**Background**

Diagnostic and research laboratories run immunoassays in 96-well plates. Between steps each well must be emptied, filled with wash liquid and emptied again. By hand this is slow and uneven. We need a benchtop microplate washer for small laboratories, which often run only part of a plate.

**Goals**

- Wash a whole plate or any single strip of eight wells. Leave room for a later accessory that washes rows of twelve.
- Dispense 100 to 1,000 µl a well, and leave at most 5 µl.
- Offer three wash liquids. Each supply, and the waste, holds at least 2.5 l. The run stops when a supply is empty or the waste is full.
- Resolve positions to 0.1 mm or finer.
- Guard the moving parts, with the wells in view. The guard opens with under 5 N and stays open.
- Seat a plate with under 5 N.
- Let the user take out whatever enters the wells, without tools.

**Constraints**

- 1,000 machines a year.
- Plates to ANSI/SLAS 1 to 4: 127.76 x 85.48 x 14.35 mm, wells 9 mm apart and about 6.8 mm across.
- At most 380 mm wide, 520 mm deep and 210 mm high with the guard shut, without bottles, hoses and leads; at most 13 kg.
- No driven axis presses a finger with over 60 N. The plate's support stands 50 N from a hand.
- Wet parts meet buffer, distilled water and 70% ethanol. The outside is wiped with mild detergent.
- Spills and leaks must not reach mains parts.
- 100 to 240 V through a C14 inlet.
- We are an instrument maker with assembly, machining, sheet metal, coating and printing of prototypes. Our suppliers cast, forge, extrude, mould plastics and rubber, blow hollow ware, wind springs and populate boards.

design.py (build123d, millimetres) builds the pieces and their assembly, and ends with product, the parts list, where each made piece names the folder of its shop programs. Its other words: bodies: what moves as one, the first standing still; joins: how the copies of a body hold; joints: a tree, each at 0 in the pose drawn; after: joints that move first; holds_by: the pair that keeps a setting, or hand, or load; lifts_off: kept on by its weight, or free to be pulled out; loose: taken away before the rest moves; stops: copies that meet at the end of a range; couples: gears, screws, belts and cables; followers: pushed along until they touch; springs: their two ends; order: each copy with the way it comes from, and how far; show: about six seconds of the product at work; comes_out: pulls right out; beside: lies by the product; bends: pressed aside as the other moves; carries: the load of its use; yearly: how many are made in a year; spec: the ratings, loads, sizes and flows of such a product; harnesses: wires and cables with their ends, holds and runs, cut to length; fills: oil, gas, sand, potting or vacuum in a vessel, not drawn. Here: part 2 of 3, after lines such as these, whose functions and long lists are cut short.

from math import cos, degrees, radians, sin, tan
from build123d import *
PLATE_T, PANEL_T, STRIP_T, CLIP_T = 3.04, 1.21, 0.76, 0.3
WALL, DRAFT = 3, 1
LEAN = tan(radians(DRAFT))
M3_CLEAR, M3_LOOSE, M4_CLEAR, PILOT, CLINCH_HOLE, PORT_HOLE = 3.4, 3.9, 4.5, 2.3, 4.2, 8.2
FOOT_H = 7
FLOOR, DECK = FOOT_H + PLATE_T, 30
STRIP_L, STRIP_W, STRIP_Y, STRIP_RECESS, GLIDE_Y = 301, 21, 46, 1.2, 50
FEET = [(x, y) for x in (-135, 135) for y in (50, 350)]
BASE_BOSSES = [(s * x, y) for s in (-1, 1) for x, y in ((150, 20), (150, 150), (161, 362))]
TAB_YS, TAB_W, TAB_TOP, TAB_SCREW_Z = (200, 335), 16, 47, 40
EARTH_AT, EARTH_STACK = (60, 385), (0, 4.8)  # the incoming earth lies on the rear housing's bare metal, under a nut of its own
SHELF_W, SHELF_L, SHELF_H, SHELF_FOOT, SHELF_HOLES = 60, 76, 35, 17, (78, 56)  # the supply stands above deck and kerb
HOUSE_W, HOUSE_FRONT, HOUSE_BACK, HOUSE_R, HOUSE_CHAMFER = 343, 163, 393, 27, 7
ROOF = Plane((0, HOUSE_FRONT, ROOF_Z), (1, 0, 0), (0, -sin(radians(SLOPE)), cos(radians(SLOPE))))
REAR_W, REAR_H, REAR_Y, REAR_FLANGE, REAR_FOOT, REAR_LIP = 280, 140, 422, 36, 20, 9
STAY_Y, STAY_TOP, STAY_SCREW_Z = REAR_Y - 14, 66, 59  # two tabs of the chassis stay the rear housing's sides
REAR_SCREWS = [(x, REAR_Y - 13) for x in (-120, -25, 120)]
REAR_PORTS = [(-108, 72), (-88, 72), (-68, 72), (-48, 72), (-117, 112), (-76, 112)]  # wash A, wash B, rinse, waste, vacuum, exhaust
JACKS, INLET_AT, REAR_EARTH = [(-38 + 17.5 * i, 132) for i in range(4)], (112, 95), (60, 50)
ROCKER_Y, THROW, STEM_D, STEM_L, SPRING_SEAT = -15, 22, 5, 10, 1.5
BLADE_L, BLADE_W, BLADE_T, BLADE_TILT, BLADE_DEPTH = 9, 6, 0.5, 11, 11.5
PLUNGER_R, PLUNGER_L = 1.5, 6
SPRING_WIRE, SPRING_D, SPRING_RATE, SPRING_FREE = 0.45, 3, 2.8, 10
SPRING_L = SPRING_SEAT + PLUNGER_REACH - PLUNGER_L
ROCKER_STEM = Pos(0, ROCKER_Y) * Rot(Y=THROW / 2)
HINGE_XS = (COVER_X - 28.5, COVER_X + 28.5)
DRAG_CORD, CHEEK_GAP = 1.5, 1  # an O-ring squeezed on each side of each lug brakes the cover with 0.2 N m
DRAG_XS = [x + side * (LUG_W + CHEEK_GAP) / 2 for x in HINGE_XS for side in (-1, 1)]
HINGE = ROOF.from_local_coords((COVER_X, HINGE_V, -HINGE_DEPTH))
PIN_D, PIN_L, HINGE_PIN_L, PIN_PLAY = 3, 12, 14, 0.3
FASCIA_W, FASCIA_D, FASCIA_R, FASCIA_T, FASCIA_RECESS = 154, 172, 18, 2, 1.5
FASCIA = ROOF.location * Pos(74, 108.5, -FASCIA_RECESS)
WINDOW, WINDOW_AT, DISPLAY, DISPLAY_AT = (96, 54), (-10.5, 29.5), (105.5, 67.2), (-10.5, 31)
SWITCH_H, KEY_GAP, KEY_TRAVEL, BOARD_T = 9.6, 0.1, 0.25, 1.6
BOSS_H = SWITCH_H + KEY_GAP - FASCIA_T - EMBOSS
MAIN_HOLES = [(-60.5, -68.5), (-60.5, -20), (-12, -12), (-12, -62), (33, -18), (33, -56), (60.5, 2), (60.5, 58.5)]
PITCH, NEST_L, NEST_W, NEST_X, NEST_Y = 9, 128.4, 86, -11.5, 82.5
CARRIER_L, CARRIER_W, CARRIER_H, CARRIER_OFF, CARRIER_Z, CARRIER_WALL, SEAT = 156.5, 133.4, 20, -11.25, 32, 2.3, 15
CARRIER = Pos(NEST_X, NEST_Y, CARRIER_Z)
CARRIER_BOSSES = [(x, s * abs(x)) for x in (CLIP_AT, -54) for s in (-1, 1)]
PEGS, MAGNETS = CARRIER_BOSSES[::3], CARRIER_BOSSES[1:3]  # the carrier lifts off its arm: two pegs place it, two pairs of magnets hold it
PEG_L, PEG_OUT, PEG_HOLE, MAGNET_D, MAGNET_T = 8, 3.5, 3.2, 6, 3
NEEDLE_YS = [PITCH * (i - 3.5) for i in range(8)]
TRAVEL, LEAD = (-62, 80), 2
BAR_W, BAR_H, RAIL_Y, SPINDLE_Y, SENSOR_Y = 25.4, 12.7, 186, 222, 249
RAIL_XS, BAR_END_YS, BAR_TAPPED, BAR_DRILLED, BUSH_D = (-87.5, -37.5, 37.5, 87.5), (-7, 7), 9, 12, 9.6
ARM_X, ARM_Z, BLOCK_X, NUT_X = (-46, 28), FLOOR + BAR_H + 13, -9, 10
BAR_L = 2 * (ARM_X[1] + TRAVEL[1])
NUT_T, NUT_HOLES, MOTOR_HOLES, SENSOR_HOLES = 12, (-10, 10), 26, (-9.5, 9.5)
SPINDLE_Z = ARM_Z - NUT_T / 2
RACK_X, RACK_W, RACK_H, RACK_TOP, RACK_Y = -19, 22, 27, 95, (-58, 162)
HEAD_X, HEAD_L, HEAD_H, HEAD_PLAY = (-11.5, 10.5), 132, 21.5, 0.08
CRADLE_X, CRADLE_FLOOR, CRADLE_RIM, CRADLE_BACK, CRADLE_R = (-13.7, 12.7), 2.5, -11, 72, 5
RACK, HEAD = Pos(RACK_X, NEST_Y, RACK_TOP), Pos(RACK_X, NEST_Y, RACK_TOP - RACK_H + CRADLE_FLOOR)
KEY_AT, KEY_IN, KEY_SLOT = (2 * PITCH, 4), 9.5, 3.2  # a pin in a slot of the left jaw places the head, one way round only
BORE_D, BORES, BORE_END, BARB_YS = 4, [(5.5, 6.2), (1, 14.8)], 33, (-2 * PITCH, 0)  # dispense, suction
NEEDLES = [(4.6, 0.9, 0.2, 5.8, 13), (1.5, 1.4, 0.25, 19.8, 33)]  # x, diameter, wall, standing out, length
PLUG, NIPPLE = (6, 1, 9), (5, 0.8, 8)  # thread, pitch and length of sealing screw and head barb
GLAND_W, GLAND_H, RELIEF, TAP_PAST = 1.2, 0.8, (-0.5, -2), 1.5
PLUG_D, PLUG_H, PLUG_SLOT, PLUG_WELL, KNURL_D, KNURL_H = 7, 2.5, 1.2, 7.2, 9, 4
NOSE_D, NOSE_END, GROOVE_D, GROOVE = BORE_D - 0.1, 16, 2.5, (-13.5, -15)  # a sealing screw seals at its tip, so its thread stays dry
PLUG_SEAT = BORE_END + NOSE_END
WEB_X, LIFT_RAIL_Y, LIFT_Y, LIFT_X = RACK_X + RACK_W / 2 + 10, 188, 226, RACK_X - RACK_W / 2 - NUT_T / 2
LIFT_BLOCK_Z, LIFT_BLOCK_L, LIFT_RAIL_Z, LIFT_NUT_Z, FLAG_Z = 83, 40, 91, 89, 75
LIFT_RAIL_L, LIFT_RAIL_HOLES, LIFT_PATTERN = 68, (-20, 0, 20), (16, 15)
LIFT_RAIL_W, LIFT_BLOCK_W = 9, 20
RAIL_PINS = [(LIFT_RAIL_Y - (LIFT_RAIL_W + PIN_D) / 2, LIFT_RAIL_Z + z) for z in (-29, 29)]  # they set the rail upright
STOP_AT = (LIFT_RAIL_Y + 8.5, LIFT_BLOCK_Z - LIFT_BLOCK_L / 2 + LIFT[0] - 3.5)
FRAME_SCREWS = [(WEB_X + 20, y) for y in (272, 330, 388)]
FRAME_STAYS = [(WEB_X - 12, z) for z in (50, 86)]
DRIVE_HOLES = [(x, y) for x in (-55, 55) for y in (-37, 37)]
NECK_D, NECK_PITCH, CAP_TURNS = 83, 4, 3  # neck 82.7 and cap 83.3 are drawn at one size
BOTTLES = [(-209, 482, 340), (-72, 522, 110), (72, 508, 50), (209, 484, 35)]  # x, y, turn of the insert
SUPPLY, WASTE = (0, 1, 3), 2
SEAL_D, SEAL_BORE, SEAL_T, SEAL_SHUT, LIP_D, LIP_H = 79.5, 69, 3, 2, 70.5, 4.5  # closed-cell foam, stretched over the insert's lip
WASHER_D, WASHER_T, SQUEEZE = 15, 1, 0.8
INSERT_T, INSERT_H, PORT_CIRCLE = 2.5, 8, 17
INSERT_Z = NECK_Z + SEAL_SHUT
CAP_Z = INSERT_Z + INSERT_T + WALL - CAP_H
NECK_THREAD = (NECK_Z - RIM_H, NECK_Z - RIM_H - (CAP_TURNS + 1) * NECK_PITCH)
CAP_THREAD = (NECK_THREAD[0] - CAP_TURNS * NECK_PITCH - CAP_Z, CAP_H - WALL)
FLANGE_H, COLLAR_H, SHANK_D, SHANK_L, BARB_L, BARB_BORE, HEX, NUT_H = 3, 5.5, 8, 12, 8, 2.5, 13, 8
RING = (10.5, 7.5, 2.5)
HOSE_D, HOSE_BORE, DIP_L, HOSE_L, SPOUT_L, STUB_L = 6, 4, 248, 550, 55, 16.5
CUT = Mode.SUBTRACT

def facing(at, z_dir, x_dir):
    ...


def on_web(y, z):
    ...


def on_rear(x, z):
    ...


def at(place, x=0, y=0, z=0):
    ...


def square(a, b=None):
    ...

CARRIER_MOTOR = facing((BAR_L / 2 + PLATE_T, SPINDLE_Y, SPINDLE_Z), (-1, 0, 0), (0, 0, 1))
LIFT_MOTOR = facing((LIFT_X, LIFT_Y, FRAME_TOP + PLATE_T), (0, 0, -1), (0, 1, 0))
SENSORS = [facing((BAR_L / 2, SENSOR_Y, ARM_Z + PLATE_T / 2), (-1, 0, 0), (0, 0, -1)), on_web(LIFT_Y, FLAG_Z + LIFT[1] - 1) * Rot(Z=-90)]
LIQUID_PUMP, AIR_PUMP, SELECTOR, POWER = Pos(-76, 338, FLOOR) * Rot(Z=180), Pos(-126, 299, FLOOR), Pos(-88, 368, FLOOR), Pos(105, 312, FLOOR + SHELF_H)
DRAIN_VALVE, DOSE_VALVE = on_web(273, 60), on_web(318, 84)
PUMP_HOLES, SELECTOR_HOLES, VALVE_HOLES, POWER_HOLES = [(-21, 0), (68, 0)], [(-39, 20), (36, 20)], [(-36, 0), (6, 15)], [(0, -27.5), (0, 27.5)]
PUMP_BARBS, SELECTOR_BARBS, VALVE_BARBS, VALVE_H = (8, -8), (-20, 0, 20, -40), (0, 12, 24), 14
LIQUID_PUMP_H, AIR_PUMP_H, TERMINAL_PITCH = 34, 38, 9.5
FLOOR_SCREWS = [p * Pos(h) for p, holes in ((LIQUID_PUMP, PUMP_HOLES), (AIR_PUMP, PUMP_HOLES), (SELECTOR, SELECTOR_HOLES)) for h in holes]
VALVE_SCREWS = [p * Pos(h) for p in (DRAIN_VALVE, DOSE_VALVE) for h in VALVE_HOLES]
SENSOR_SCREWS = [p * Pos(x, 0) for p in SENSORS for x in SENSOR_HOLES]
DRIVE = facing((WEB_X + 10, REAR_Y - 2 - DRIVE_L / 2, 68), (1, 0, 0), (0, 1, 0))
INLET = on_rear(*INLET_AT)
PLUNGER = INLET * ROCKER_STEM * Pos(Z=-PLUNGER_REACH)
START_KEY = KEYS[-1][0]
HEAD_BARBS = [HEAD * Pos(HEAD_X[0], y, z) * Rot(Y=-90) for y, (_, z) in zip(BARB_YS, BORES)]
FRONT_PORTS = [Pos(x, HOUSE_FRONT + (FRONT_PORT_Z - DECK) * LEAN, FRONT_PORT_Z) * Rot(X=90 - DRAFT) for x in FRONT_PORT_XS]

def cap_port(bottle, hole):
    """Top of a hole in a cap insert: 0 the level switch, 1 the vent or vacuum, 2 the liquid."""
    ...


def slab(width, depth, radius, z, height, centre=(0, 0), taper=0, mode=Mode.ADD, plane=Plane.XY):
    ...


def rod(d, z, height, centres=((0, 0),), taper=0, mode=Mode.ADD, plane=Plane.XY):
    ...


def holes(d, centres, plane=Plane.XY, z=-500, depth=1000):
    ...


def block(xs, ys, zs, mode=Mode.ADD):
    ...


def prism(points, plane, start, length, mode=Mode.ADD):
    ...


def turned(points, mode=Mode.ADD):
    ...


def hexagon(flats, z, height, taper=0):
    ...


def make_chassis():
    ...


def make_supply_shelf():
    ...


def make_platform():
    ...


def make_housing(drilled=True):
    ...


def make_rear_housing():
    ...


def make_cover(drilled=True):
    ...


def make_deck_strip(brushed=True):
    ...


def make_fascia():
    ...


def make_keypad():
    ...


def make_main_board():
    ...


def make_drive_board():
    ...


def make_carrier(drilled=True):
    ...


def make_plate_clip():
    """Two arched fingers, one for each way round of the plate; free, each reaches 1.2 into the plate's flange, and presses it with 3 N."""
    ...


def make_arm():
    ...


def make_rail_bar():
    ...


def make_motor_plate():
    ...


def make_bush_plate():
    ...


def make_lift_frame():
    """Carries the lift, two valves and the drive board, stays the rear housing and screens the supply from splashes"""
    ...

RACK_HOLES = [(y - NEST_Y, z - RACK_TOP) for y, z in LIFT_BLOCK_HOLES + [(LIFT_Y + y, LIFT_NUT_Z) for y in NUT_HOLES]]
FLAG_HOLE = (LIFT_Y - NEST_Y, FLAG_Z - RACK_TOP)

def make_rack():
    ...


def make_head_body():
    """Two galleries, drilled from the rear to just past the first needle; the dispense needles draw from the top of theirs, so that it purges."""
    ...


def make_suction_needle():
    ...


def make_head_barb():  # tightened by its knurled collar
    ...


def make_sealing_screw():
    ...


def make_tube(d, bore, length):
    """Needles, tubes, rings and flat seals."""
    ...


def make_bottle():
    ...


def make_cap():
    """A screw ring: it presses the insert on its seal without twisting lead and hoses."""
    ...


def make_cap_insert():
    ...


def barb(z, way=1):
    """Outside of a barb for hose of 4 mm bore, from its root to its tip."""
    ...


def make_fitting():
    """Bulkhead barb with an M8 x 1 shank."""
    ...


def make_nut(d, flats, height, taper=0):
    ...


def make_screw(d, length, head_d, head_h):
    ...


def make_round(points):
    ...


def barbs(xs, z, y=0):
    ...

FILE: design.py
def make_pump(size, relief=False):
    with BuildPart() as pump:
        block((-25, 72), (-size / 2, size / 2), (0, 2))
        slab(32, size, 3, 2, size - 2)
        rod(size - 6, 16, 46, [(0, size / 2)], plane=Plane.YZ)
        barbs(PUMP_BARBS, size)
        if relief:  # valve beside the suction barb, drawn shut
            rod(8, size, 6, [(PUMP_BARBS[1], -12)])
        holes(2.5, [(0, size - 5)], Plane.YZ, -9.5, 19)
        holes(M3_CLEAR, PUMP_HOLES)
    return pump.part


def make_selector():
    with BuildPart() as selector:
        block((-46, 42), (-8, 30), (0, 2))
        block((-46, 30), (-8, 8), (2, VALVE_H))
        block((-30, 30), (8, 30), (2, VALVE_H))
        rod(18, VALVE_H, 30, [(x, 19) for x in SELECTOR_BARBS[:3]])
        barbs(SELECTOR_BARBS, VALVE_H)
        holes(2.5, [(0, VALVE_H - 5)], Plane.YZ, -41.5, 63)
        holes(M3_CLEAR, SELECTOR_HOLES)
    return selector.part


def make_valve(ports):
    last = VALVE_BARBS[ports - 1]
    with BuildPart() as valve:
        block((-40, last + 6), (-10, 19), (0, 2))
        block((-30, last + 6), (-10, 10), (2, VALVE_H))
        rod(18, VALVE_H, 26, [(-20, 0)])
        barbs(VALVE_BARBS[:ports], VALVE_H)
        holes(2.5, [(0, VALVE_H - 5)], Plane.YZ, -1.5, last + 3)
        holes(M3_CLEAR, VALVE_HOLES)
    return valve.part


def make_grooved_pin(length, start, end):
    with BuildPart() as pin:
        rod(PIN_D, 0, length)
        rod(PIN_D + 0.1, start * length, (end - start) * length)  # the ridges beside its three grooves
    return pin.part


def make_bush():
    bore, seat, grip = 4.05, BUSH_D / 2, PLATE_T + 0.05
    with BuildPart() as bush:
        turned([(bore, -0.6), (6.5, -0.6), (6.5, 0), (seat, 0), (seat, grip), (seat + 0.4, grip), (seat - 0.1, grip + 0.6), (bore, grip + 0.6)])
        block((0, 7), (-1.3, 1.3), (-1, 5), CUT)
    return bush.part


def make_motor():  # NEMA 14
    with BuildPart() as motor:
        slab(35.2, 35.2, 4, 0, -28)
        rod(22, 0, 2)
        holes(3, square(MOTOR_HOLES), z=0, depth=-4.5)
        holes(8.1, [(0, 0)], z=-20, depth=30)
    return motor.part


def make_lead_nut():
    with BuildPart() as nut:
        slab(20, 34, 1, 0, NUT_T)
        holes(8, [(0, NUT_T / 2)], Plane.YZ)
        holes(3, [(0, y) for y in NUT_HOLES])
    return nut.part


def make_rail(width, height, length, xs, seat):
    with BuildPart() as rail:
        slab(length, width, 0, 0, height)
        holes(2, [(side * width / 2, height - 2) for side in (-1, 1)], Plane.YZ)
        holes(3.5, [(x, 0) for x in xs])
        holes(6, [(x, 0) for x in xs], z=seat, depth=height)
    return rail.part


def make_guide_block(rail_w, rail_h, width, length, bottom, top, pattern, depth):
    with BuildPart() as guide:
        slab(length, width, 0, bottom, top - bottom)
        slab(length, rail_w + 0.1, 0, 0, rail_h + 0.05, mode=CUT)
        rod(1.94, -length / 2, length, [(side * rail_w / 2, rail_h - 2) for side in (-1, 1)], plane=Plane.YZ)
        holes(3, square(*pattern), z=top, depth=-depth)
    return guide.part


def make_home_sensor():
    with BuildPart() as sensor:
        slab(25.4, 7, 2, 0, 2)
        slab(12.6, 7, 0, 2, 7.3)
        slab(5, 7, 0, 2, 8, mode=CUT)
        holes(3.2, [(x, 0) for x in SENSOR_HOLES])
    return sensor.part


def make_power_supply():
    with BuildPart() as supply:
        slab(97, 99, 1, 0, 30)
        block((-49, 49), (36, 50), (18, 30), CUT)
        holes(3, POWER_HOLES, z=0, depth=5)
    return supply.part


def blade_line(down=0):
    """End, fulcrum and end of the contact blade."""
    return [(x, -BLADE_DEPTH - down - abs(x) * tan(radians(BLADE_TILT))) for x in (-BLADE_L / 2, 0, BLADE_L / 2)]


def make_inlet():  # IEC 60320 C14
    lean = radians(THROW / 2)
    stop = [(STEM_D / 2 / cos(lean) + depth * tan(lean), -depth) for depth in (BLADE_DEPTH, 0)]
    with BuildPart() as inlet:
        slab(31, 51, 2, 0, 2)
        slab(27.3, 47.3, 1, 0, -22)
        slab(28.5, 10, 0, -PANEL_T, -3, taper=10)
        slab(24, 16.5, 3, 2, -17, (0, 13), mode=CUT)
        for centre in ((-7, 15), (7, 15), (0, 11)):
            slab(2, 4, 0, -15, 13, centre)
        slab(22, 8, 0.5, 2, 0.6, (0, -2))
        slab(19, 12.2, 0, 2, -8, (0, ROCKER_Y), mode=CUT)
        well = [*blade_line(BLADE_T), *stop, *[(-x, z) for x, z in stop[::-1]]]  # its sides stop the rocker's stem
        prism(well, Plane.XZ, -ROCKER_Y - BLADE_W / 2, BLADE_W, CUT)
        holes(2.1, [(0, 0)], Plane.XZ, -ROCKER_Y - 8, 16)
    return inlet.part


def make_rocker():
    with BuildPart() as rocker:
        prism([(-8.5, -2), (8.5, -2), (8.5, 2.5), (0, 3.2), (-7.8, 5.8)], Plane.XZ, -ROCKER_Y - 6, 12)
        rod(2, -ROCKER_Y - 7.9, 15.8, plane=Plane.XZ)
        rod(STEM_D, 0, -STEM_L, plane=Plane(ROCKER_STEM))
        holes(2 * PLUNGER_R + 0.1, [(0, 0)], Plane(ROCKER_STEM), -STEM_L, STEM_L + SPRING_SEAT)
    return rocker.part


def make_rocker_plunger():  # greased
    with BuildPart() as plunger:
        rod(2 * PLUNGER_R, PLUNGER_R, PLUNGER_L - PLUNGER_R)
        with Locations((0, 0, PLUNGER_R)):
            Sphere(PLUNGER_R)
    return plunger.part


def make_contact_blade():  # a see-saw, drawn fast with each half at the slope that it tips to under the plunger
    with BuildPart() as blade:
        prism(blade_line() + blade_line(BLADE_T)[::-1], Plane.XZ, -BLADE_W / 2, BLADE_W)
    return blade.part


def make_key_switch():
    with BuildPart() as switch:
        slab(6, 6, 0, 0, 3.6)
        holes(3.6, [(0, 0)], z=1 - KEY_TRAVEL, depth=4)
    return switch.part


def make_display():
    with BuildPart() as display:
        slab(*DISPLAY, 0, 0, -6, DISPLAY_AT)
        slab(WINDOW[0] - 0.6, WINDOW[1] - 0.6, 0.5, 0, FASCIA_T, WINDOW_AT)
        slab(14, 7, 0, -6, -7, DISPLAY_AT)
    return display.part


def make_level_switch(length):  # the float, which rides on the stem, is drawn fast on it
    with BuildPart() as switch:
        rod(8, -length, length + 13)
        hexagon(HEX, -4, 4)
        turned([(0, 2 - length), (12, 2 - length, 2), (12, 22 - length, 2), (0, 22 - length)])
    return switch.part


def make_plate_frame():
    with BuildPart() as frame:
        slab(127.76, 85.48, 3.2, 0, 2.41)
        slab(124.4, 82.2, 2, 2.41, 10.94)
        slab(122, 80, 1, 0, 11.5, mode=CUT)
        slab(12 * PITCH, 8 * PITCH, 0, 0, 15, mode=CUT)
    return frame.part


def make_well_strip():
    wells = [(0, y) for y in NEEDLE_YS]
    with BuildPart() as strip:
        slab(PITCH - 0.4, 81, 3, 13.35, 0.6)
        slab(1.2, 8 * PITCH, 0, 11.5, 1.85)
        rod(8.2, 2.7, 11.65, wells)
        holes(6.8, wells, z=3.7, depth=11)
    return strip.part


if __name__ == "__main__":
    m3 = {length: make_screw(3, length, 5.5, 3) for length in (5, 6, 20, 25, 30)}
    button = {length: make_screw(3, length, 5.7, 1.65) for length in (6, 8, 10)}
    m4, tapping, base_screw = make_screw(4, 8, 7, 4), make_screw(2.9, 8, 5.5, 2.4), make_screw(3.5, 13, 6.6, 2.9)
    shaft = lambda d, start, end: make_round([(0, start), (d / 2, start), (d / 2, end), (0, end)])
    pin, half_pin, stud, standoff = make_grooved_pin(HINGE_PIN_L, 1 / 3, 2 / 3), make_grooved_pin(PIN_L, 0, 0.5), shaft(4, 0, 16), make_tube(CLINCH_HOLE, 3, 10)
    magnet, drag_ring = shaft(MAGNET_D, 0, MAGNET_T), Torus((PIN_D + DRAG_CORD) / 2, DRAG_CORD / 2)
    foot = make_round([(0, -FOOT_H), (8.4, -FOOT_H), (10, 0), (0, 0)])
    clinch = make_round([(1.5, -0.9), (2.1, -0.9), (2.1, 0), (3.15, 0), (3.15, 1.5), (1.5, 1.5)])
    vent = make_round([(1.5, -11), (4, -11), (4, 0), (7, 0), (7, 4), (12, 4, 1.5), (12, 14, 3), (0, 14), (0, 8), (1.5, 8)])
    strainer = make_round([(1.25, -14), (10, -14, 2), (10, 0, 2), *barb(0), (1.25, BARB_L)])
    grommet = make_round([(3.5, -1.5), (6.5, -1.5), (6.5, 0), (5.15, 0), (5.15, 3), (3.5, 3)])
    guard = make_round([(1.25, -BARB_L), *barb(0, -1)[::-1], (26, 1.5), (29, 1.5), (29, 5.5), (26, 5.5), *barb(7), (1.25, 7 + BARB_L)])
    plug_ring, barb_ring = (Torus(d / 2 + 0.5, 0.5) for d in (GROOVE_D, NIPPLE[0]))
    fitting, port_nut, m4_nut, jack_nut = make_fitting(), make_nut(SHANK_D, HEX, NUT_H, DRAFT), make_nut(4, 7, 3.2), make_nut(8, 13, 4)
    jack = make_round([(0, -13), (3.25, -13), (3.25, -8), (4, -8), (4, 0), (5, 0), (5, 2), (2.8, 2), (2.8, -9), (0, -9)])
    motor, lead_nut, sensor, clip, plug, wells = make_motor(), make_lead_nut(), make_home_sensor(), make_plate_clip(), make_sealing_screw(), make_well_strip()
    bottle, cap, insert, long_switch = make_bottle(), make_cap(), make_cap_insert(), make_level_switch(255)
    seal, washer, ring, dip_tube = make_tube(SEAL_D, SEAL_BORE, SEAL_T), make_tube(WASHER_D, SHANK_D, WASHER_T), make_tube(*RING), make_tube(HOSE_D, HOSE_BORE, DIP_L)
    _, jet_d, jet_wall, _, jet_l = NEEDLES[0]
    needles = [[HEAD * Pos(x, y, -out) * needle for y in NEEDLE_YS]
               for (x, _, _, out, _), needle in zip(NEEDLES, (make_tube(jet_d, jet_d - 2 * jet_wall, jet_l), make_suction_needle()))]
    bottle_hose = make_tube(HOSE_D, HOSE_BORE, HOSE_L)
    flip, pressed = Rot(X=180), WASHER_T * SQUEEZE
    cap_ports = [cap_port(b, 2) for b in SUPPLY] + [cap_port(WASTE, hole) for hole in (2, 1)]
    cap_fittings = cap_ports[:3] + [p * Pos(Z=pressed) for p in cap_ports[3:]]
    earth_rings = [*[on_rear(*REAR_EARTH) * flip * Pos(Z=PANEL_T + z + 0.8) for z in EARTH_STACK], Pos(*EARTH_AT, FLOOR + 0.8)]
    rear_ports = [on_rear(*p) for p in REAR_PORTS]
    bore_ends = [HEAD * facing((x, PLUG_SEAT, z), (0, 1, 0), (1, 0, 0)) for x, z in BORES]
    rack_seats = [RACK * Pos(-RACK_W / 2, y, z) * Rot(Y=-90) for y, z in RACK_HOLES[:4]]
    wall_x = HOUSE_W / 2 - (TAB_SCREW_Z - 2.5 - DECK) * LEAN
    assembly = Compound(children=[
        Pos() * make_chassis(),  # Chassis-1
        *[Pos(*p, FOOT_H) * foot for p in FEET],  # Foot
        Pos(*EARTH_AT, FOOT_H) * stud,  # Earth stud-1
        on_rear(*REAR_EARTH) * flip * stud,  # Earth stud-2
        *[p * make_tube(8, 4.3, 0.8) for p in earth_rings],  # Toothed washer
        *[p * Pos(Z=0.8) * m4_nut for p in earth_rings],  # Earth nut
        Pos() * make_platform(),  # Platform-1
        *[Pos(*p, FOOT_H) * flip * base_screw for p in BASE_BOSSES],  # Platform screw
        Pos(0, STRIP_Y, DECK - STRIP_RECESS) * make_deck_strip(),  # Deck strip-1
        Pos(0, RAIL_Y, FLOOR + BAR_H / 2) * make_rail_bar(),  # Rail bar-1
        Pos(BAR_L / 2, 0) * make_motor_plate(),  # Motor plate-1
        Pos(-BAR_L / 2 - PLATE_T, 0) * make_bush_plate(),  # Bush plate-1
        *[Pos(s * (BAR_L / 2 + PLATE_T), RAIL_Y + y, FLOOR + BAR_H / 2) * Rot(Y=90 * s) * button[10] for s in (1, -1) for y in BAR_END_YS],  # End screw
        Pos(-BAR_L / 2 - PLATE_T, SPINDLE_Y, SPINDLE_Z) * Rot(Y=90) * make_bush(),  # Bush-1
        Pos(0, RAIL_Y, FLOOR + BAR_H) * make_rail(12, 8, 200, [RAIL_XS[0] + 25 * i for i in range(8)], 3.5),  # Carrier rail-1
        Pos(BLOCK_X, RAIL_Y, FLOOR + BAR_H) * make_guide_block(12, 8, 27, 45.4, 3, 13, (20, 20), 3.5),  # Carrier block-1
        *[Pos(x, RAIL_Y, FLOOR + BAR_H + 3.5) * m3[20] for x in RAIL_XS],  # Carrier rail screw
        CARRIER_MOTOR * motor,  # Carrier motor-1
        CARRIER_MOTOR * shaft(8, -19.9, 225),  # Carrier spindle-1
        LIFT_MOTOR * motor,  # Lift motor-1
        LIFT_MOTOR * shaft(8, -19.9, 52),  # Lift spindle-1
        *[p * Pos(x, y, PLATE_T) * m3[6] for p in (CARRIER_MOTOR, LIFT_MOTOR) for x, y in square(MOTOR_HOLES)],  # Motor screw
        Pos(NUT_X, SPINDLE_Y, ARM_Z - NUT_T) * lead_nut,  # Lead nut-1
        facing((RACK_X - RACK_W / 2, LIFT_Y, LIFT_NUT_Z), (-1, 0, 0), (0, 0, 1)) * lead_nut,  # Lead nut-2
        *[p * sensor for p in SENSORS],  # Home sensor
        SENSORS[1] * Pos(Z=-PLATE_T) * grommet,  # Grommet-1
        *[p * Pos(Z=2) * m3[6] for p in SENSOR_SCREWS],  # Sensor screw
        Pos(Z=ARM_Z) * make_arm(),  # Arm-1
        *[Pos(BLOCK_X + x, RAIL_Y + y, ARM_Z + PLATE_T) * button[6] for x, y in square(20)],  # Arm screw
        *[Pos(NUT_X, SPINDLE_Y + y, ARM_Z + PLATE_T) * button[10] for y in NUT_HOLES],  # Arm nut screw
        CARRIER * make_carrier(),  # Carrier-1
        *[Pos(*at(CARRIER, *p)[:2], ARM_Z + PLATE_T + PEG_OUT - PEG_L) * shaft(PIN_D, 0, PEG_L) for p in PEGS],  # Carrier peg
        *[Pos(*at(CARRIER, *p)[:2], ARM_Z + z) * magnet for z in (0, PLATE_T) for p in MAGNETS],  # Magnet
        *[CARRIER * Pos(*p, CARRIER_H) * Rot(Z=turn) * clip for p, turn in zip(CARRIER_BOSSES, (0, 90))],  # Plate clip
        *[CARRIER * Pos(*p, CARRIER_H + CLIP_T) * tapping for p in CARRIER_BOSSES[:2]],  # Clip screw
        CARRIER * Pos(Z=SEAT) * make_plate_frame(),  # Microplate-1
        *[CARRIER * Pos(PITCH * (i - 5.5), 0, SEAT) * wells for i in range(12)],  # Well strip
        Pos() * make_lift_frame(),  # Lift frame-1
        *[Pos(*p, FLOOR + PLATE_T) * m3[6] for p in FRAME_SCREWS],  # Frame screw
        on_web(*STOP_AT) * m4,  # Stop screw-1
        on_web(*STOP_AT) * flip * Pos(Z=PLATE_T) * m4_nut,  # Stop nut-1
        *[on_web(*p) * Pos(Z=-4.4) * shaft(PIN_D, 0, 6) for p in RAIL_PINS],  # Rail pin
        on_web(LIFT_RAIL_Y, LIFT_RAIL_Z) * make_rail(LIFT_RAIL_W, 6.5, LIFT_RAIL_L, LIFT_RAIL_HOLES, 3),  # Lift rail-1
        on_web(LIFT_RAIL_Y, LIFT_BLOCK_Z) * make_guide_block(LIFT_RAIL_W, 6.5, LIFT_BLOCK_W, LIFT_BLOCK_L, 2, 10, LIFT_PATTERN, 3),  # Lift block-1
        *[on_web(LIFT_RAIL_Y, LIFT_RAIL_Z + z) * Pos(Z=3) * m3[6] for z in LIFT_RAIL_HOLES],  # Lift rail screw
        RACK * make_rack(),  # Head rack-1
        *[p * make_tube(7, 3.2, 0.5) for p in rack_seats],  # Rack washer
        *[p * Pos(Z=0.5) * m3[25] for p in rack_seats],  # Rack screw
        *[RACK * Pos(RACK_W / 2, y, z) * Rot(Y=90) * m3[30] for y, z in RACK_HOLES[4:]],  # Rack nut screw
        RACK * Pos(RACK_W / 2 - PIN_L / 2, *FLAG_HOLE) * Rot(Y=90) * half_pin,  # Flag pin-1
        HEAD * make_head_body(),  # Head body-1
        HEAD * Pos(HEAD_X[0] + KEY_IN, *KEY_AT) * Rot(Y=-90) * half_pin,  # Key pin-1
        *needles[0],  # Dispense needle
        *needles[1],  # Suction needle
        *[p * plug for p in bore_ends],  # Sealing screw
        *[p * Pos(Z=sum(GROOVE) / 2) * plug_ring for p in bore_ends],  # O-ring
        *[p * Pos(Z=-GLAND_H / 2) * barb_ring for p in HEAD_BARBS],  # Barb O-ring
        *[p * make_head_barb() for p in HEAD_BARBS],  # Head barb
        LIQUID_PUMP * make_pump(LIQUID_PUMP_H),  # Liquid pump-1
        AIR_PUMP * make_pump(AIR_PUMP_H, relief=True),  # Air pump-1
        SELECTOR * make_selector(),  # Selector valve-1
        DRAIN_VALVE * make_valve(3),  # Drain valve-1
        DOSE_VALVE * make_valve(2),  # Dose valve-1
        *[p * Pos(Z=2) * m3[6] for p in FLOOR_SCREWS],  # Pump screw
        *[p * Pos(Z=2) * m3[6] for p in VALVE_SCREWS],  # Valve screw
        POWER * make_power_supply(),  # Power supply-1
        *[POWER * Pos(*p, -PANEL_T) * flip * m3[5] for p in POWER_HOLES],  # Supply screw
        POWER * make_supply_shelf(),  # Supply shelf-1
        *[POWER * Pos(*p, -SHELF_H - PLATE_T) * flip * m3[6] for p in square(*SHELF_HOLES)],  # Shelf screw
        *[DRIVE * Pos(*p, -10) * standoff for p in DRIVE_HOLES],  # Standoff
        DRIVE * make_drive_board(),  # Drive board-1
        *[DRIVE * Pos(*p, BOARD_T) * m3[6] for p in DRIVE_HOLES],  # Drive board screw
        Pos() * make_rear_housing(),  # Rear housing-1
        *[Pos(*p, FLOOR + PANEL_T) * clinch for p in REAR_SCREWS],  # Clinch nut
        *[Pos(s * (REAR_W / 2 - PANEL_T), STAY_Y, STAY_SCREW_Z) * Rot(Y=-90 * s) * clinch for s in (1, -1)],  # Clinch nut
        *[POWER * Pos(*p, PANEL_T - SHELF_H) * clinch for p in square(*SHELF_HOLES)],  # Clinch nut
        *[Pos(*p, FOOT_H) * flip * m3[6] for p in REAR_SCREWS],  # Rear screw
        *[Pos(s * (REAR_W / 2 + PLATE_T), STAY_Y, STAY_SCREW_Z) * Rot(Y=90 * s) * m3[6] for s in (1, -1)],  # Rear screw
        *[on_rear(*p) * m3[6] for p in FRAME_STAYS],  # Rear screw
        INLET * make_inlet(),  # Mains inlet-1
        INLET * make_rocker(),  # Rocker-1
        PLUNGER * make_rocker_plunger(),  # Rocker plunger-1
        PLUNGER * Pos(Z=PLUNGER_L) * make_tube(SPRING_D, SPRING_D - 2 * SPRING_WIRE, SPRING_L),  # Rocker spring-1
        INLET * Pos(0, ROCKER_Y) * make_contact_blade(),  # Contact blade-1
        *[on_rear(*p) * jack for p in JACKS],  # Sensor socket
        *[on_rear(*p) * Pos(Z=-PANEL_T) * flip * jack_nut for p in JACKS],  # Socket nut
        Pos() * make_housing(),  # Housing-1
        *[Pos(s * wall_x, y, TAB_SCREW_Z) * Rot(Y=90 * s) * button[8] for s in (1, -1) for y in TAB_YS],  # Housing screw
        FASCIA * make_fascia(),  # Fascia-1
        FASCIA * Pos(Z=FASCIA_T) * make_keypad(),  # Keypad-1
        FASCIA * make_display(),  # Display-1
        FASCIA * Pos(Z=-BOSS_H - BOARD_T) * make_main_board(),  # Main board-1
        *[FASCIA * Pos(*p, -BOSS_H - BOARD_T) * flip * tapping for p in MAIN_HOLES],  # Main board screw
        FASCIA * Pos(*START_KEY, -BOSS_H) * make_key_switch(),  # Start switch-1
        FASCIA * Pos(*START_KEY, -BOSS_H) * shaft(3.5, 1, SWITCH_H),  # Start stem-1
        Pos() * make_cover(),  # Cover-1
        *[Pos(x - HINGE_PIN_L / 2, HINGE.Y, HINGE.Z) * Rot(Y=90) * pin for x in HINGE_XS],  # Hinge pin
        *[Pos(x, HINGE.Y, HINGE.Z) * Rot(Y=90) * drag_ring for x in DRAG_XS],  # Friction ring
        *[p * fitting for p in cap_fittings + rear_ports + FRONT_PORTS],  # Fitting
        *[p * Pos(Z=-t) * flip * port_nut for ports, t in ((cap_ports, INSERT_T), (rear_ports, PANEL_T), (FRONT_PORTS, WALL)) for p in ports],  # Port nut
        *[cap_port(b, 1) * Pos(Z=-INSERT_T) * flip * port_nut for b in SUPPLY],  # Port nut
        *[cap_port(b, 0) * port_nut for b in range(4)],  # Port nut
        *[Pos(x, y) * bottle for x, y, _ in BOTTLES],  # Bottle
        *[Pos(x, y, INSERT_Z - SEAL_T) * seal for x, y, _ in BOTTLES],  # Cap seal
        *[Pos(x, y, INSERT_Z) * Rot(Z=turn) * insert for x, y, turn in BOTTLES],  # Cap insert
        *[Pos(x, y, CAP_Z) * cap for x, y, _ in BOTTLES],  # Cap
        *[cap_port(b, 1) * vent for b in SUPPLY],  # Vent filter
        *[cap_port(b, 0) * Pos(Z=-INSERT_T) * long_switch for b in SUPPLY],  # Supply level switch
        cap_port(WASTE, 0) * Pos(Z=-INSERT_T - pressed) * make_level_switch(90),  # Waste level switch-1
        *[cap_port(WASTE, hole) * Pos(Z=z) * washer for hole, z in ((2, 0), (1, 0), (0, -INSERT_T - WASHER_T))],  # Port seal
        cap_fittings[3] * Pos(Z=-SHANK_L - SPOUT_L) * make_tube(HOSE_D, HOSE_BORE, SPOUT_L),  # Waste tube-1
        rear_ports[4] * Pos(Z=FLANGE_H + COLLAR_H) * make_tube(HOSE_D, HOSE_BORE, STUB_L),  # Filter hose-1
        rear_ports[4] * Pos(Z=FLANGE_H + COLLAR_H + STUB_L) * guard,  # Aerosol filter-1
        *[p * Pos(Z=-SHANK_L - DIP_L) * dip_tube for p in cap_ports[:3]],  # Dip tube
        *[p * Pos(Z=-SHANK_L - DIP_L) * strainer for p in cap_ports[:3]],  # Inlet filter
        *[Pos(-HOSE_L / 2, 640 + 7 * n, HOSE_D / 2) * Rot(Y=90) * bottle_hose for n in range(5)],  # Bottle hose
        cap_fittings[0] * Pos(Z=FLANGE_H) * ring,  # Black ring-1
        cap_fittings[1] * Pos(Z=FLANGE_H) * ring,  # Green ring-1
        cap_fittings[2] * Pos(Z=FLANGE_H) * ring,  # Purple ring-1
        cap_fittings[3] * Pos(Z=FLANGE_H) * ring,  # Red ring-1
        cap_fittings[4] * Pos(Z=FLANGE_H) * ring,  # Yellow ring-1
    ])


# The product

def made(folder, material, finish, **more):
    return {"folder": folder, "material": material, "finish": finish, **more}


def unit(name, material, finish, grams, **more):
    return {"bought": name, "material": material, "finish": finish, "grams": grams, **more}


def thread(male, d, pitch, start, end):
    return {"male": male, "d": d, "pitch": pitch, "from": list(start), "to": list(end)}


def tapped(centres, top, bottom):
    return [thread(False, 3, 0.5, (*c, top), (*c, bottom)) for c in centres]


def copies(name, last, first=1):
    return [f"{name}-{i}" for i in range(first, last + 1)]


def put(names, way=None, travel=30, **more):
    return {"put": [names] if isinstance(names, str) else names, **({"from": list(way), "travel": travel} if way else {}), **more}


def group(name, *steps):
    return {"group": name, "steps": list(steps)}


UP, DOWN, LEFT, RIGHT, FRONT, BACK = (0, 0, 1), (0, 0, -1), (-1, 0, 0), (1, 0, 0), (0, -1, 0), (0, 1, 0)
ABOVE, BELOW, PORT_OUT = tuple(ROOF.z_dir), tuple(-ROOF.z_dir), Plane(FRONT_PORTS[0]).z_dir
PER_MM, CAP_OFF, TRAY_OFF, HEAD_OUT = 360 / LEAD, 360 * CAP_TURNS, PEG_OUT - 0.5, RACK_H - CRADLE_FLOOR

WHITE, BLUE, NATURAL, STEEL = "#ececf1 plastic", "#1f3f80 plastic", "#e6e5e2 plastic", "stainless steel"  # natural PP is milky, not opaque
RINGS = {"Black": "#151515", "Green": "#2fbf55", "Purple": "#b070c8", "Red": "#d8282c", "Yellow": "#e3dc6a"}
CARRIER_STEPPER, LIFT_STEPPER = (f"stepper motor NEMA 14, 0.8 A, 0.1 Nm, with Tr8x2 lead screw {n} long" for n in (225, 52))
CARRIER_GUIDE, LIFT_GUIDE = "ball guide MGN12H, rail 200", f"ball guide MGN9H, rail {LIFT_RAIL_L}"
INLET_NAME = f"snap-in C14 inlet with rocker switch 5 N (plunger on {SPRING_RATE} N/mm, free length {SPRING_FREE}) and 5x20 fuse T2A, 250 V"
PLATE_NAME = "96-well strip plate"
SWITCH_NAME = "tactile switch 6 x 6 x 9.5, 1.6 N"
MOTOR_THREADS = tapped(square(MOTOR_HOLES), 0, -4.5)
STANDARD = {  # screws in metal go in with medium threadlocker, which no join names
    "ISO4762 M3x6": ["Motor screw", "Sensor screw", "Lift rail screw", "Pump screw", "Valve screw", "Shelf screw", "Drive board screw", "Rear screw", "Frame screw"],
    "ISO4762 M3x20": ["Carrier rail screw"], "ISO4762 M3x25": ["Rack screw"], "ISO4762 M3x30": ["Rack nut screw"], "ISO4762 M4x8": ["Stop screw"],
    "ISO7380 M3x6": ["Arm screw"], "ISO7380 M3x10": ["End screw", "Arm nut screw"], "ISO7380 M3x8": ["Housing screw"], "ISO4762 M3x5": ["Supply screw"],
    "TAPPING 3.5x13": ["Platform screw"], "TAPPING 2.9x8": ["Main board screw", "Clip screw"],
    "ISO7089 M3": ["Rack washer"], "STUD M4x16": ["Earth stud"], "ISO4032 M4": ["Earth nut", "Stop nut"], "STANDOFF M3x10": ["Standoff"],
    "CLINCH M3": ["Clinch nut"], "ISO4035 M8x1": ["Socket nut"], "ISO2338 3x8": ["Carrier peg"], "ISO2338 3x6": ["Rail pin"]}

PIECES = {
    "Chassis": made("chassis", "steel DC01", "black paint"),  # masked bare round the earth stud, as is the rear housing
    "Platform": made("platform", "ABS V0", WHITE),
    "Deck strip": made("deck_strip", "stainless steel 304", STEEL),
    "Housing": made("housing", "ABS V0", WHITE),
    "Rear housing": made("rear_housing", "steel DC01", "#ececf1 paint"),
    "Supply shelf": made("supply_shelf", "galvanised steel DX51D", "zinc steel"),
    "Cover": made("cover", "acrylic", "#0050c0 clear"),
    "Fascia": made("fascia", "ABS V0", BLUE),
    "Keypad": made("keypad", "PET", "#dfe1ea plastic", flexible=True),
    "Main board": made("main_board", "FR4", "green plastic"),
    "Drive board": made("drive_board", "FR4", "green plastic"),
    "Carrier": made("carrier", "acetal (POM)", BLUE),
    "Plate clip": made("plate_clip", "stainless spring steel 301", STEEL, flexible=True),
    "Arm": made("arm", "aluminium 5052-H32", "aluminium"),
    "Rail bar": made("rail_bar", "aluminium 6061-T6", "aluminium"),
    "Motor plate": made("motor_plate", "steel DC01", "zinc steel"),
    "Bush plate": made("bush_plate", "steel DC01", "zinc steel"),
    "Lift frame": made("lift_frame", "mild steel S235", "black paint"),
    "Head rack": made("head_rack", "aluminium 6061-T6", "aluminium"),
    "Head body": made("head_body", "acetal (POM)", WHITE, threads=[
        *[thread(False, *PLUG[:2], (x, PLUG_SEAT, z), (x, PLUG_SEAT - PLUG[2] - TAP_PAST, z)) for x, z in BORES],
        *[thread(False, *NIPPLE[:2], (HEAD_X[0], y, z), (HEAD_X[0] + NIPPLE[2] + 1.5 * NIPPLE[1], y, z)) for y, (_, z) in zip(BARB_YS, BORES)]]),
    "Dispense needle": made("dispense_needle", "stainless steel 316", STEEL),
    "Suction needle": made("suction_needle", "stainless steel 316", STEEL),
    "Sealing screw": made("sealing_screw", "stainless steel 316", STEEL, threads=[thread(True, *PLUG[:2], (0, 0, RELIEF[1]), (0, 0, -PLUG[2]))]),
    "Head barb": made("head_barb", "stainless steel 316", STEEL, threads=[thread(True, *NIPPLE[:2], (0, 0, RELIEF[1]), (0, 0, -NIPPLE[2]))]),
    "Bottle": made("bottle", "PP", NATURAL, threads=[thread(True, NECK_D, NECK_PITCH, *[(0, 0, z) for z in NECK_THREAD])]),
    "Cap": made("cap", "PP", WHITE, threads=[thread(False, NECK_D, NECK_PITCH, *[(0, 0, z) for z in CAP_THREAD])]),
    "Cap insert": made("cap_insert", "PP", WHITE),
    "Cap seal": made("cap_seal", "foam", "white rubber"),  # closed-cell silicone sponge
    "Port seal": made("port_seal", "silicone", "white rubber"),
    "Fitting": made("fitting", "PP", NATURAL, threads=[thread(True, 8, 1, (0, 0, 0), (0, 0, 0.5 - SHANK_L))]),
    "Port nut": made("port_nut", "PP", NATURAL, threads=[thread(False, 8, 1, (0, 0, 0), (0, 0, NUT_H))]),
    "Dip tube": made("dip_tube", "silicone", "white rubber"),
    "Waste tube": made("waste_tube", "silicone", "white rubber"),
    "Filter hose": made("filter_hose", "silicone", "white rubber"),
    "Bottle hose": made("bottle_hose", "silicone", "white rubber"),
    **{f"{name} ring": made("colour_ring", "silicone", f"{colour} rubber") for name, colour in RINGS.items()},
    "Carrier motor": unit(CARRIER_STEPPER, "steel", "black paint", 130, threads=MOTOR_THREADS),
    "Carrier spindle": unit(CARRIER_STEPPER, STEEL, STEEL, 95, threads=[thread(True, 8, LEAD, (0, 0, 3), (0, 0, 215))]),
    "Lift motor": unit(LIFT_STEPPER, "steel", "black paint", 130, threads=MOTOR_THREADS),
    "Lift spindle": unit(LIFT_STEPPER, STEEL, STEEL, 35, threads=[thread(True, 8, LEAD, (0, 0, 3), (0, 0, 52))]),
    "Lead nut": unit("nut block Tr8x2 with two M3 inserts", "acetal (POM)", "black plastic", 12, threads=[
        thread(False, 8, LEAD, (-10, 0, NUT_T / 2), (10, 0, NUT_T / 2)), *tapped([(0, y) for y in NUT_HOLES], NUT_T, 0)]),
    "Carrier rail": unit(CARRIER_GUIDE, STEEL, STEEL, 130),
    "Carrier block": unit(CARRIER_GUIDE, STEEL, STEEL, 54, threads=tapped(square(20), 13, 9.5)),
    "Lift rail": unit(LIFT_GUIDE, STEEL, STEEL, 22),
    "Lift block": unit(LIFT_GUIDE, STEEL, STEEL, 16, threads=tapped(square(*LIFT_PATTERN), 10, 7)),
    "Hinge pin": unit("centre-grooved pin ISO 8742 3x14", STEEL, STEEL, 0.8),
    **{name: unit("half-length grooved pin ISO 8741 3x12", STEEL, STEEL, 0.7) for name in ("Flag pin", "Key pin")},
    "Bush": unit("slit clip bearing 8x9.6 for 3 mm sheet", "acetal (POM)", "grey plastic", 1),
    "Home sensor": unit("slotted photoelectric switch 5 V, gap 5, with leads", "PC", "black plastic", 3),
    "Liquid pump": unit("diaphragm liquid pump 24 V 8 W, 0.2 l/min, 1 bar, PP and EPDM", "PP", "dark grey plastic", 190),
    "Air pump": unit("diaphragm vacuum pump 24 V 12 W, 12 l/min, with full-flow relief valve at its inlet set to 0.35 bar vacuum", "PA6-GF30", "dark grey plastic", 285),
    "Selector valve": unit("manifold of three 2/2 solenoid valves, normally closed, 24 V 2.5 W, EPDM", "PPS-GF40", "black plastic", 180),
    "Drain valve": unit("3/2 solenoid valve 24 V 2.5 W, EPDM", "PPS-GF40", "black plastic", 65),
    "Dose valve": unit("2/2 solenoid valve, normally closed, 24 V 2.5 W, EPDM", "PPS-GF40", "black plastic", 60),
    "Power supply": unit("enclosed power supply 100-240 V to 24 V 75 W", "aluminium", "aluminium", 300, threads=tapped(POWER_HOLES, 0, 5)),
    "Mains inlet": unit(INLET_NAME, "PA6 V0", "black plastic", 28),
    "Rocker": unit(INLET_NAME, "PA6 V0", "black plastic", 2),
    "Rocker plunger": unit(INLET_NAME, "PA6 V0", "black plastic", 0.05),
    "Rocker spring": unit(INLET_NAME, "spring steel", "steel", 0.1),
    "Contact blade": unit(INLET_NAME, "brass C260", "silver", 0.25),
    "Start switch": unit(SWITCH_NAME, "PA6", "black plastic", 0.3),  # the other 23 switches count as parts of the main board
    "Start stem": unit(SWITCH_NAME, "PA6", "black plastic", 0.1),
    "Display": unit("4.3 inch serial TFT display with cover glass, 5 V 1.2 W", "glass", "#2f7fd6 plastic", 75),
    "Supply level switch": unit("reed float switch, stem 255, M8x1, with lead", "PP", NATURAL, 30, threads=[thread(True, 8, 1, (0, 0, 0), (0, 0, 13))]),
    "Waste level switch": unit("reed float switch, stem 90, M8x1, with lead", "PP", NATURAL, 20, threads=[thread(True, 8, 1, (0, 0, 0), (0, 0, 13))]),
    "Vent filter": unit("PTFE membrane vent filter 24, M8x1", "PP", NATURAL, 4, threads=[thread(True, 8, 1, (0, 0, 0), (0, 0, -11))]),
    "Aerosol filter": unit("in-line hydrophobic PTFE membrane filter 50, 20 cm2, with hose barbs", "PP", NATURAL, 16),
    "Grommet": unit("push-in grommet for a 10 mm hole", "rubber", "black rubber", 0.3),
    "Toothed washer": unit("toothed lock washer 4.3, DIN 6798 A", STEEL, STEEL, 0.2),
    "Inlet filter": unit("mesh inlet filter 20 with 4 mm barb", "PP", NATURAL, 4),
    "Microplate": unit(PLATE_NAME, "PS", "white plastic", 22, prop=True),
    "Well strip": unit(PLATE_NAME, "PS", "#c9d5e2 plastic", 2, prop=True),
    "Foot": {"bought": "FOOT 20x7"},
    "O-ring": {"bought": "ORING 2.5x1", "material": "rubber EPDM"},
    "Friction ring": {"bought": "ORING 3x1.5", "material": "rubber EPDM"},
    "Magnet": {"bought": "MAGNET 6x3"},
    "Barb O-ring": {"bought": "ORING 5x1", "material": "rubber EPDM"},
    "Sensor socket": {"bought": "JACK 5.5x2.1"},
    **{name: {"bought": size, "material": STEEL, "finish": STEEL} for size, names in STANDARD.items() for name in names}}


def bottle_steps(b):
    n = b + 1
    if b == WASTE:
        steps = [put(copies("Port seal", 2), UP), put("Port seal-3", DOWN), put(copies("Fitting", 5, 4), UP), put(copies("Port nut", 5, 4), DOWN),
                 put(["Red ring-1", "Yellow ring-1"], UP), put(["Waste level switch-1", "Waste tube-1"], DOWN), put(f"Port nut-{16 + n}", UP)]
    else:
        k = SUPPLY.index(b) + 1
        steps = [put([f"Fitting-{k}", f"Vent filter-{k}"], UP), put([f"Port nut-{k}", f"Port nut-{13 + k}"], DOWN), put(f"{list(RINGS)[k - 1]} ring-1", UP),
                 put(f"Supply level switch-{k}", DOWN), put(f"Port nut-{16 + n}", UP), put(f"Dip tube-{k}", DOWN, 270), put(f"Inlet filter-{k}", DOWN, 50)]
    return [group(f"closure {n}", put(f"Cap insert-{n}"), put(f"Cap seal-{n}", DOWN), *steps), put(f"Bottle-{n}", UP, 300),
            put(f"@closure {n}", UP, 300), put(f"Cap-{n}", UP, 80)]


def placed(steps):
    return [name for step in steps for name in step.get("put") or placed(step["steps"]) if name[0] != "@"]


PLATE = ["Microplate-1", *copies("Well strip", 12)]
INLET_UNIT = ["Mains inlet-1", "Rocker-1", "Rocker plunger-1", "Rocker spring-1", "Contact blade-1"]
ORDER = [
    put("Chassis-1"), put("Earth stud-1", DOWN), put(copies("Foot", 4), DOWN),
    put("Platform-1", UP, 60), put(copies("Platform screw", 6), DOWN), put("Deck strip-1", UP),
    group("carrier drive", put("Motor plate-1"), put(["Carrier motor-1", "Carrier spindle-1"], RIGHT, 240), put(copies("Motor screw", 4), LEFT),
          put("Home sensor-1", LEFT), put(copies("Sensor screw", 2), LEFT), put("Lead nut-1", LEFT, 150),  # wound on by turning the spindle
          put("Rail bar-1", LEFT), put(copies("End screw", 2), RIGHT), put("Bush plate-1", LEFT), put("Bush-1", LEFT), put(copies("End screw", 4, 3), LEFT)),
    put("@carrier drive", UP, 60), put(["Carrier rail-1", "Carrier block-1"], UP, 50), put(copies("Carrier rail screw", 4), UP),
    group("arm", put("Arm-1"), put(copies("Carrier peg", 2) + copies("Magnet", 2), UP)),
    put("@arm", UP, 50), put(copies("Arm screw", 4) + copies("Arm nut screw", 2), UP),
    group("carrier", put("Carrier-1"), put(copies("Plate clip", 2), UP), put(copies("Clip screw", 2), UP), put(copies("Magnet", 4, 3), DOWN)), put("@carrier", UP, 50),
    put(PLATE, UP),
    group("rack", put("Head rack-1"), put("Flag pin-1", RIGHT), put("Lead nut-2", LEFT), put(copies("Rack nut screw", 2), RIGHT, 40)),
    group("lift", put("Lift frame-1"), put(copies("Standoff", 4) + copies("Rail pin", 2), LEFT), put("Grommet-1", RIGHT), put("Lift rail-1", LEFT), put(copies("Lift rail screw", 3), LEFT),
          put("Lift block-1", UP, 70), put(["Stop screw-1", "Home sensor-2", "Drain valve-1", "Dose valve-1"], LEFT), put("Stop nut-1", RIGHT),
          put(copies("Sensor screw", 4, 3) + copies("Valve screw", 4), LEFT), put(["Lift motor-1", "Lift spindle-1"], UP, 60),
          put(copies("Motor screw", 8, 5), DOWN), put("@rack", DOWN, 90),  # wound on by turning the spindle
          put(copies("Rack washer", 4), LEFT, 40), put(copies("Rack screw", 4), LEFT, 40)),
    put("@lift", UP, 100), put(copies("Frame screw", 3), UP), put("Drive board-1", RIGHT), put(copies("Drive board screw", 4), RIGHT),
    *[group(f"plug {n}", put(f"Sealing screw-{n}"), put(f"O-ring-{n}", FRONT, 10)) for n in (1, 2)],
    group("head", put("Head body-1"), put(copies("Dispense needle", 8) + copies("Suction needle", 8), DOWN),
          put(["Key pin-1", *copies("Barb O-ring", 2)], LEFT), put(copies("Head barb", 2), LEFT), put("@plug 1", BACK, 40), put("@plug 2", BACK, 40)),
    put("@head", UP, 50),
    put(["Liquid pump-1", "Air pump-1", "Selector valve-1"], UP, 150), put(copies("Pump screw", 6), UP),
    group("supply", put("Supply shelf-1"), put(copies("Clinch nut", 9, 6), UP, 10), put("Power supply-1", UP), put(copies("Supply screw", 2), DOWN)),
    put("@supply", UP, 150), put(copies("Shelf screw", 4), DOWN),
    group("rear", put("Rear housing-1"), put(copies("Clinch nut", 3), UP, 10), put("Clinch nut-4", LEFT, 10), put("Clinch nut-5", RIGHT, 10),
          put("Earth stud-2", BACK), put(INLET_UNIT, BACK),
          put(copies("Sensor socket", 4) + copies("Fitting", 11, 6), BACK), put(copies("Socket nut", 4) + copies("Port nut", 11, 6), FRONT, 40)),
    put("@rear", BACK, 60), put(copies("Rear screw", 3), DOWN), put("Rear screw-4", RIGHT), put("Rear screw-5", LEFT), put(copies("Rear screw", 7, 6), BACK),
    *[put(f"{name}-{n}", path=[[0, -38, 0], [0, 0, 120]]) for n in (1, 2) for name in ("Toothed washer", "Earth nut")], put("Toothed washer-3", UP), put("Earth nut-3", UP),
    group("keys", put("Main board-1"), put(["Start switch-1", "Start stem-1"], ABOVE)),
    group("panel", put("Fascia-1"), put("Display-1", BELOW), put("@keys", BELOW), put(copies("Main board screw", 8), BELOW), put("Keypad-1", ABOVE)),
    group("top", put("Housing-1"), put("@panel", ABOVE, 40), put(copies("Fitting", 13, 12), tuple(PORT_OUT)), put(copies("Port nut", 13, 12), tuple(-PORT_OUT))),
    put("@top", UP, 170), put(copies("Housing screw", 2), RIGHT), put(copies("Housing screw", 4, 3), LEFT),
    put("Cover-1", UP, 140), put(copies("Friction ring", 4), UP), put("Hinge pin-1", LEFT, 70), put("Hinge pin-2", path=[[16, 0, 0], [0, 0, 40]]),
    put("Filter hose-1", BACK), put("Aerosol filter-1", BACK),
    *[step for b in range(4) for step in bottle_steps(b)], put(copies("Bottle hose", 5), UP)]


# Hoses and wiring

def end(copy, by, place, out, **more):
    return {"on": copy, "by": by, "at": list(place), "out": list(out), **more}


def socket(ref, board="Drive board-1", **more):
    return {"board": board, "ref": ref, **more}


def tip(copy, place, z, x=0):
    return end(copy, "fitting", at(place, x, 0, z), Plane(place).z_dir * (1 if z > 0 else -1))


def terminal(n):
    """On the supply's block: 1 live, 2 neutral, 3 earth, 4 minus, 5 plus."""
    return at(POWER, 8 + (3 - n) * TERMINAL_PITCH, 49.5, 13)


def hose(name, a, b, way, after="Rear screw-1", kind="white silicone", **holds):
    return {"name": name + " hose", "after": after, "ends": {"a": a, "b": b}, "holds": holds, "runs": [["a", *way, "b"]],
            "cables": [{"kind": kind + " hose 6x4", "d": HOSE_D, "from": "a", "to": "b"}]}


def lead(name, a, b, way, nets, size, amps, after="Rear screw-1", cover=None, **holds):
    colours, run = ("red", "black", "yellow", "blue"), ["a", *way, "b"]
    return {"name": name, "after": after, "ends": {"a": a, "b": b}, "holds": holds, "runs": [{"via": run, "cover": cover} if cover else run],
            "wires": [[net, f"a.{n}", f"b.{n}", f"{size} {colours[n - 1]}", amps] for n, net in enumerate(nets.split(), 1)]}


def level_lead(b, length, lean, rise, side):
    """Arches over the back of its bottle, drops to the bench and comes forward between two bottles."""
    (x, y, _), (next_x, next_y, _) = BOTTLES[b], BOTTLES[b + side]
    top = Vector(at(cap_port(b, 0), z=13 - INSERT_T - (b == WASTE) * WASHER_T * SQUEEZE))
    switch = "Waste level switch-1" if b == WASTE else f"Supply level switch-{SUPPLY.index(b) + 1}"
    gap = Vector((x + next_x) / 2 - 2 * side, (y + next_y) / 2, 2)
    home = [(gap.X * 0.85, REAR_Y + 26, 2), (gap.X * 0.35, REAR_Y + 12, 12)] if abs(gap.X) > 50 else [(JACKS[b][0] / 2, gap.Y - 25, 4)]
    way = [top + Vector(lean * 0.35, 22, rise), (top.X + lean, y + 76, 260), (x + lean / 2, y + 78, 120), (x + side * 15, y + 76, 12), (gap.X - side * 8, gap.Y + 45, 2),
           gap, *home, (JACKS[b][0] * 0.7, REAR_Y + 44, 90)]
    return {"name": f"Level lead {b + 1}", "ends": {"a": end(switch, "lead", top, UP), "b": end(f"Sensor socket-{b + 1}", "barrel", at(on_rear(*JACKS[b]), z=2), BACK, keyed="colour of the cap's ring")},
            "runs": [["a", length, *map(list, way), "b"]],
            "cables": [{"kind": "2x0.14 black cable", "d": 3.4, "from": "a", "to": "b", "cores": [[f"LEVEL{b + 1}", "1", "1", "white", 0.01], ["GND", "2", "2", "brown", 0.01]]}]}


OUTER_TIP, INNER_TIP, VALVE_TIP = FLANGE_H + COLLAR_H + BARB_L, -SHANK_L - BARB_L, VALVE_H + BARB_L
REAR_TIPS = [tip(f"Fitting-{n}", on_rear(*p), INNER_TIP) for n, p in enumerate(REAR_PORTS, 6)]
SELECTOR_TIPS = [tip("Selector valve-1", SELECTOR, VALVE_TIP, x) for x in SELECTOR_BARBS]
PUMP_TIPS = [tip("Liquid pump-1", LIQUID_PUMP, LIQUID_PUMP_H + BARB_L, x) for x in PUMP_BARBS]
AIR_TIPS = [tip("Air pump-1", AIR_PUMP, AIR_PUMP_H + BARB_L, x) for x in PUMP_BARBS]
DOSE_TIPS, DRAIN_TIPS = ([tip(name, place, VALVE_TIP, x) for x in VALVE_BARBS] for name, place in (("Dose valve-1", DOSE_VALVE), ("Drain valve-1", DRAIN_VALVE)))
FRONT_TIPS = {z: [tip(f"Fitting-{n}", place, z) for n, place in enumerate(FRONT_PORTS, 12)] for z in (INNER_TIP, OUTER_TIP)}
HEAD_TIPS = [tip(f"Head barb-{n}", place, KNURL_H + BARB_L) for n, place in enumerate(HEAD_BARBS, 1)]
EARTH_LUGS = [at(on_rear(*REAR_EARTH), z=-PANEL_T - z) for z in EARTH_STACK]
LOAD_ENDS = [("selector", 1), ("selector", 3), ("selector", 5), ("dose", 1), ("drain", 1), ("liquid", 1), ("air", 1)]

HARNESSES = [
    *[hose(name, REAR_TIPS[n], SELECTOR_TIPS[n], [60]) for n, name in enumerate(("Wash A", "Wash B", "Rinse"))],
    hose("Pump inlet", SELECTOR_TIPS[3], PUMP_TIPS[0], [112, [-106, 353, 80]]),
    hose("Pump outlet", PUMP_TIPS[1], DOSE_TIPS[0], [75], kind="PU"),  # the only hose that sees the pump's full pressure
    hose("Dose", DOSE_TIPS[1], FRONT_TIPS[INNER_TIP][0], [310, [-70, 312, 120], [-125, 295, 138], [-152, 262, 132], [-118, 228, 118]]),  # slack, so that the housing lifts clear
    hose("Suction", DRAIN_TIPS[2], FRONT_TIPS[INNER_TIP][1], [280, [-110, 275, 86], [-152, 250, 90], [-118, 224, 96], [-84, 212, 106]]),
    hose("Waste", DRAIN_TIPS[1], REAR_TIPS[3], [155, [-52, 300, 66], [-48, 350, 66]]),
    hose("Vacuum", AIR_TIPS[1], REAR_TIPS[4], [133, [-127, 338, 100]]),
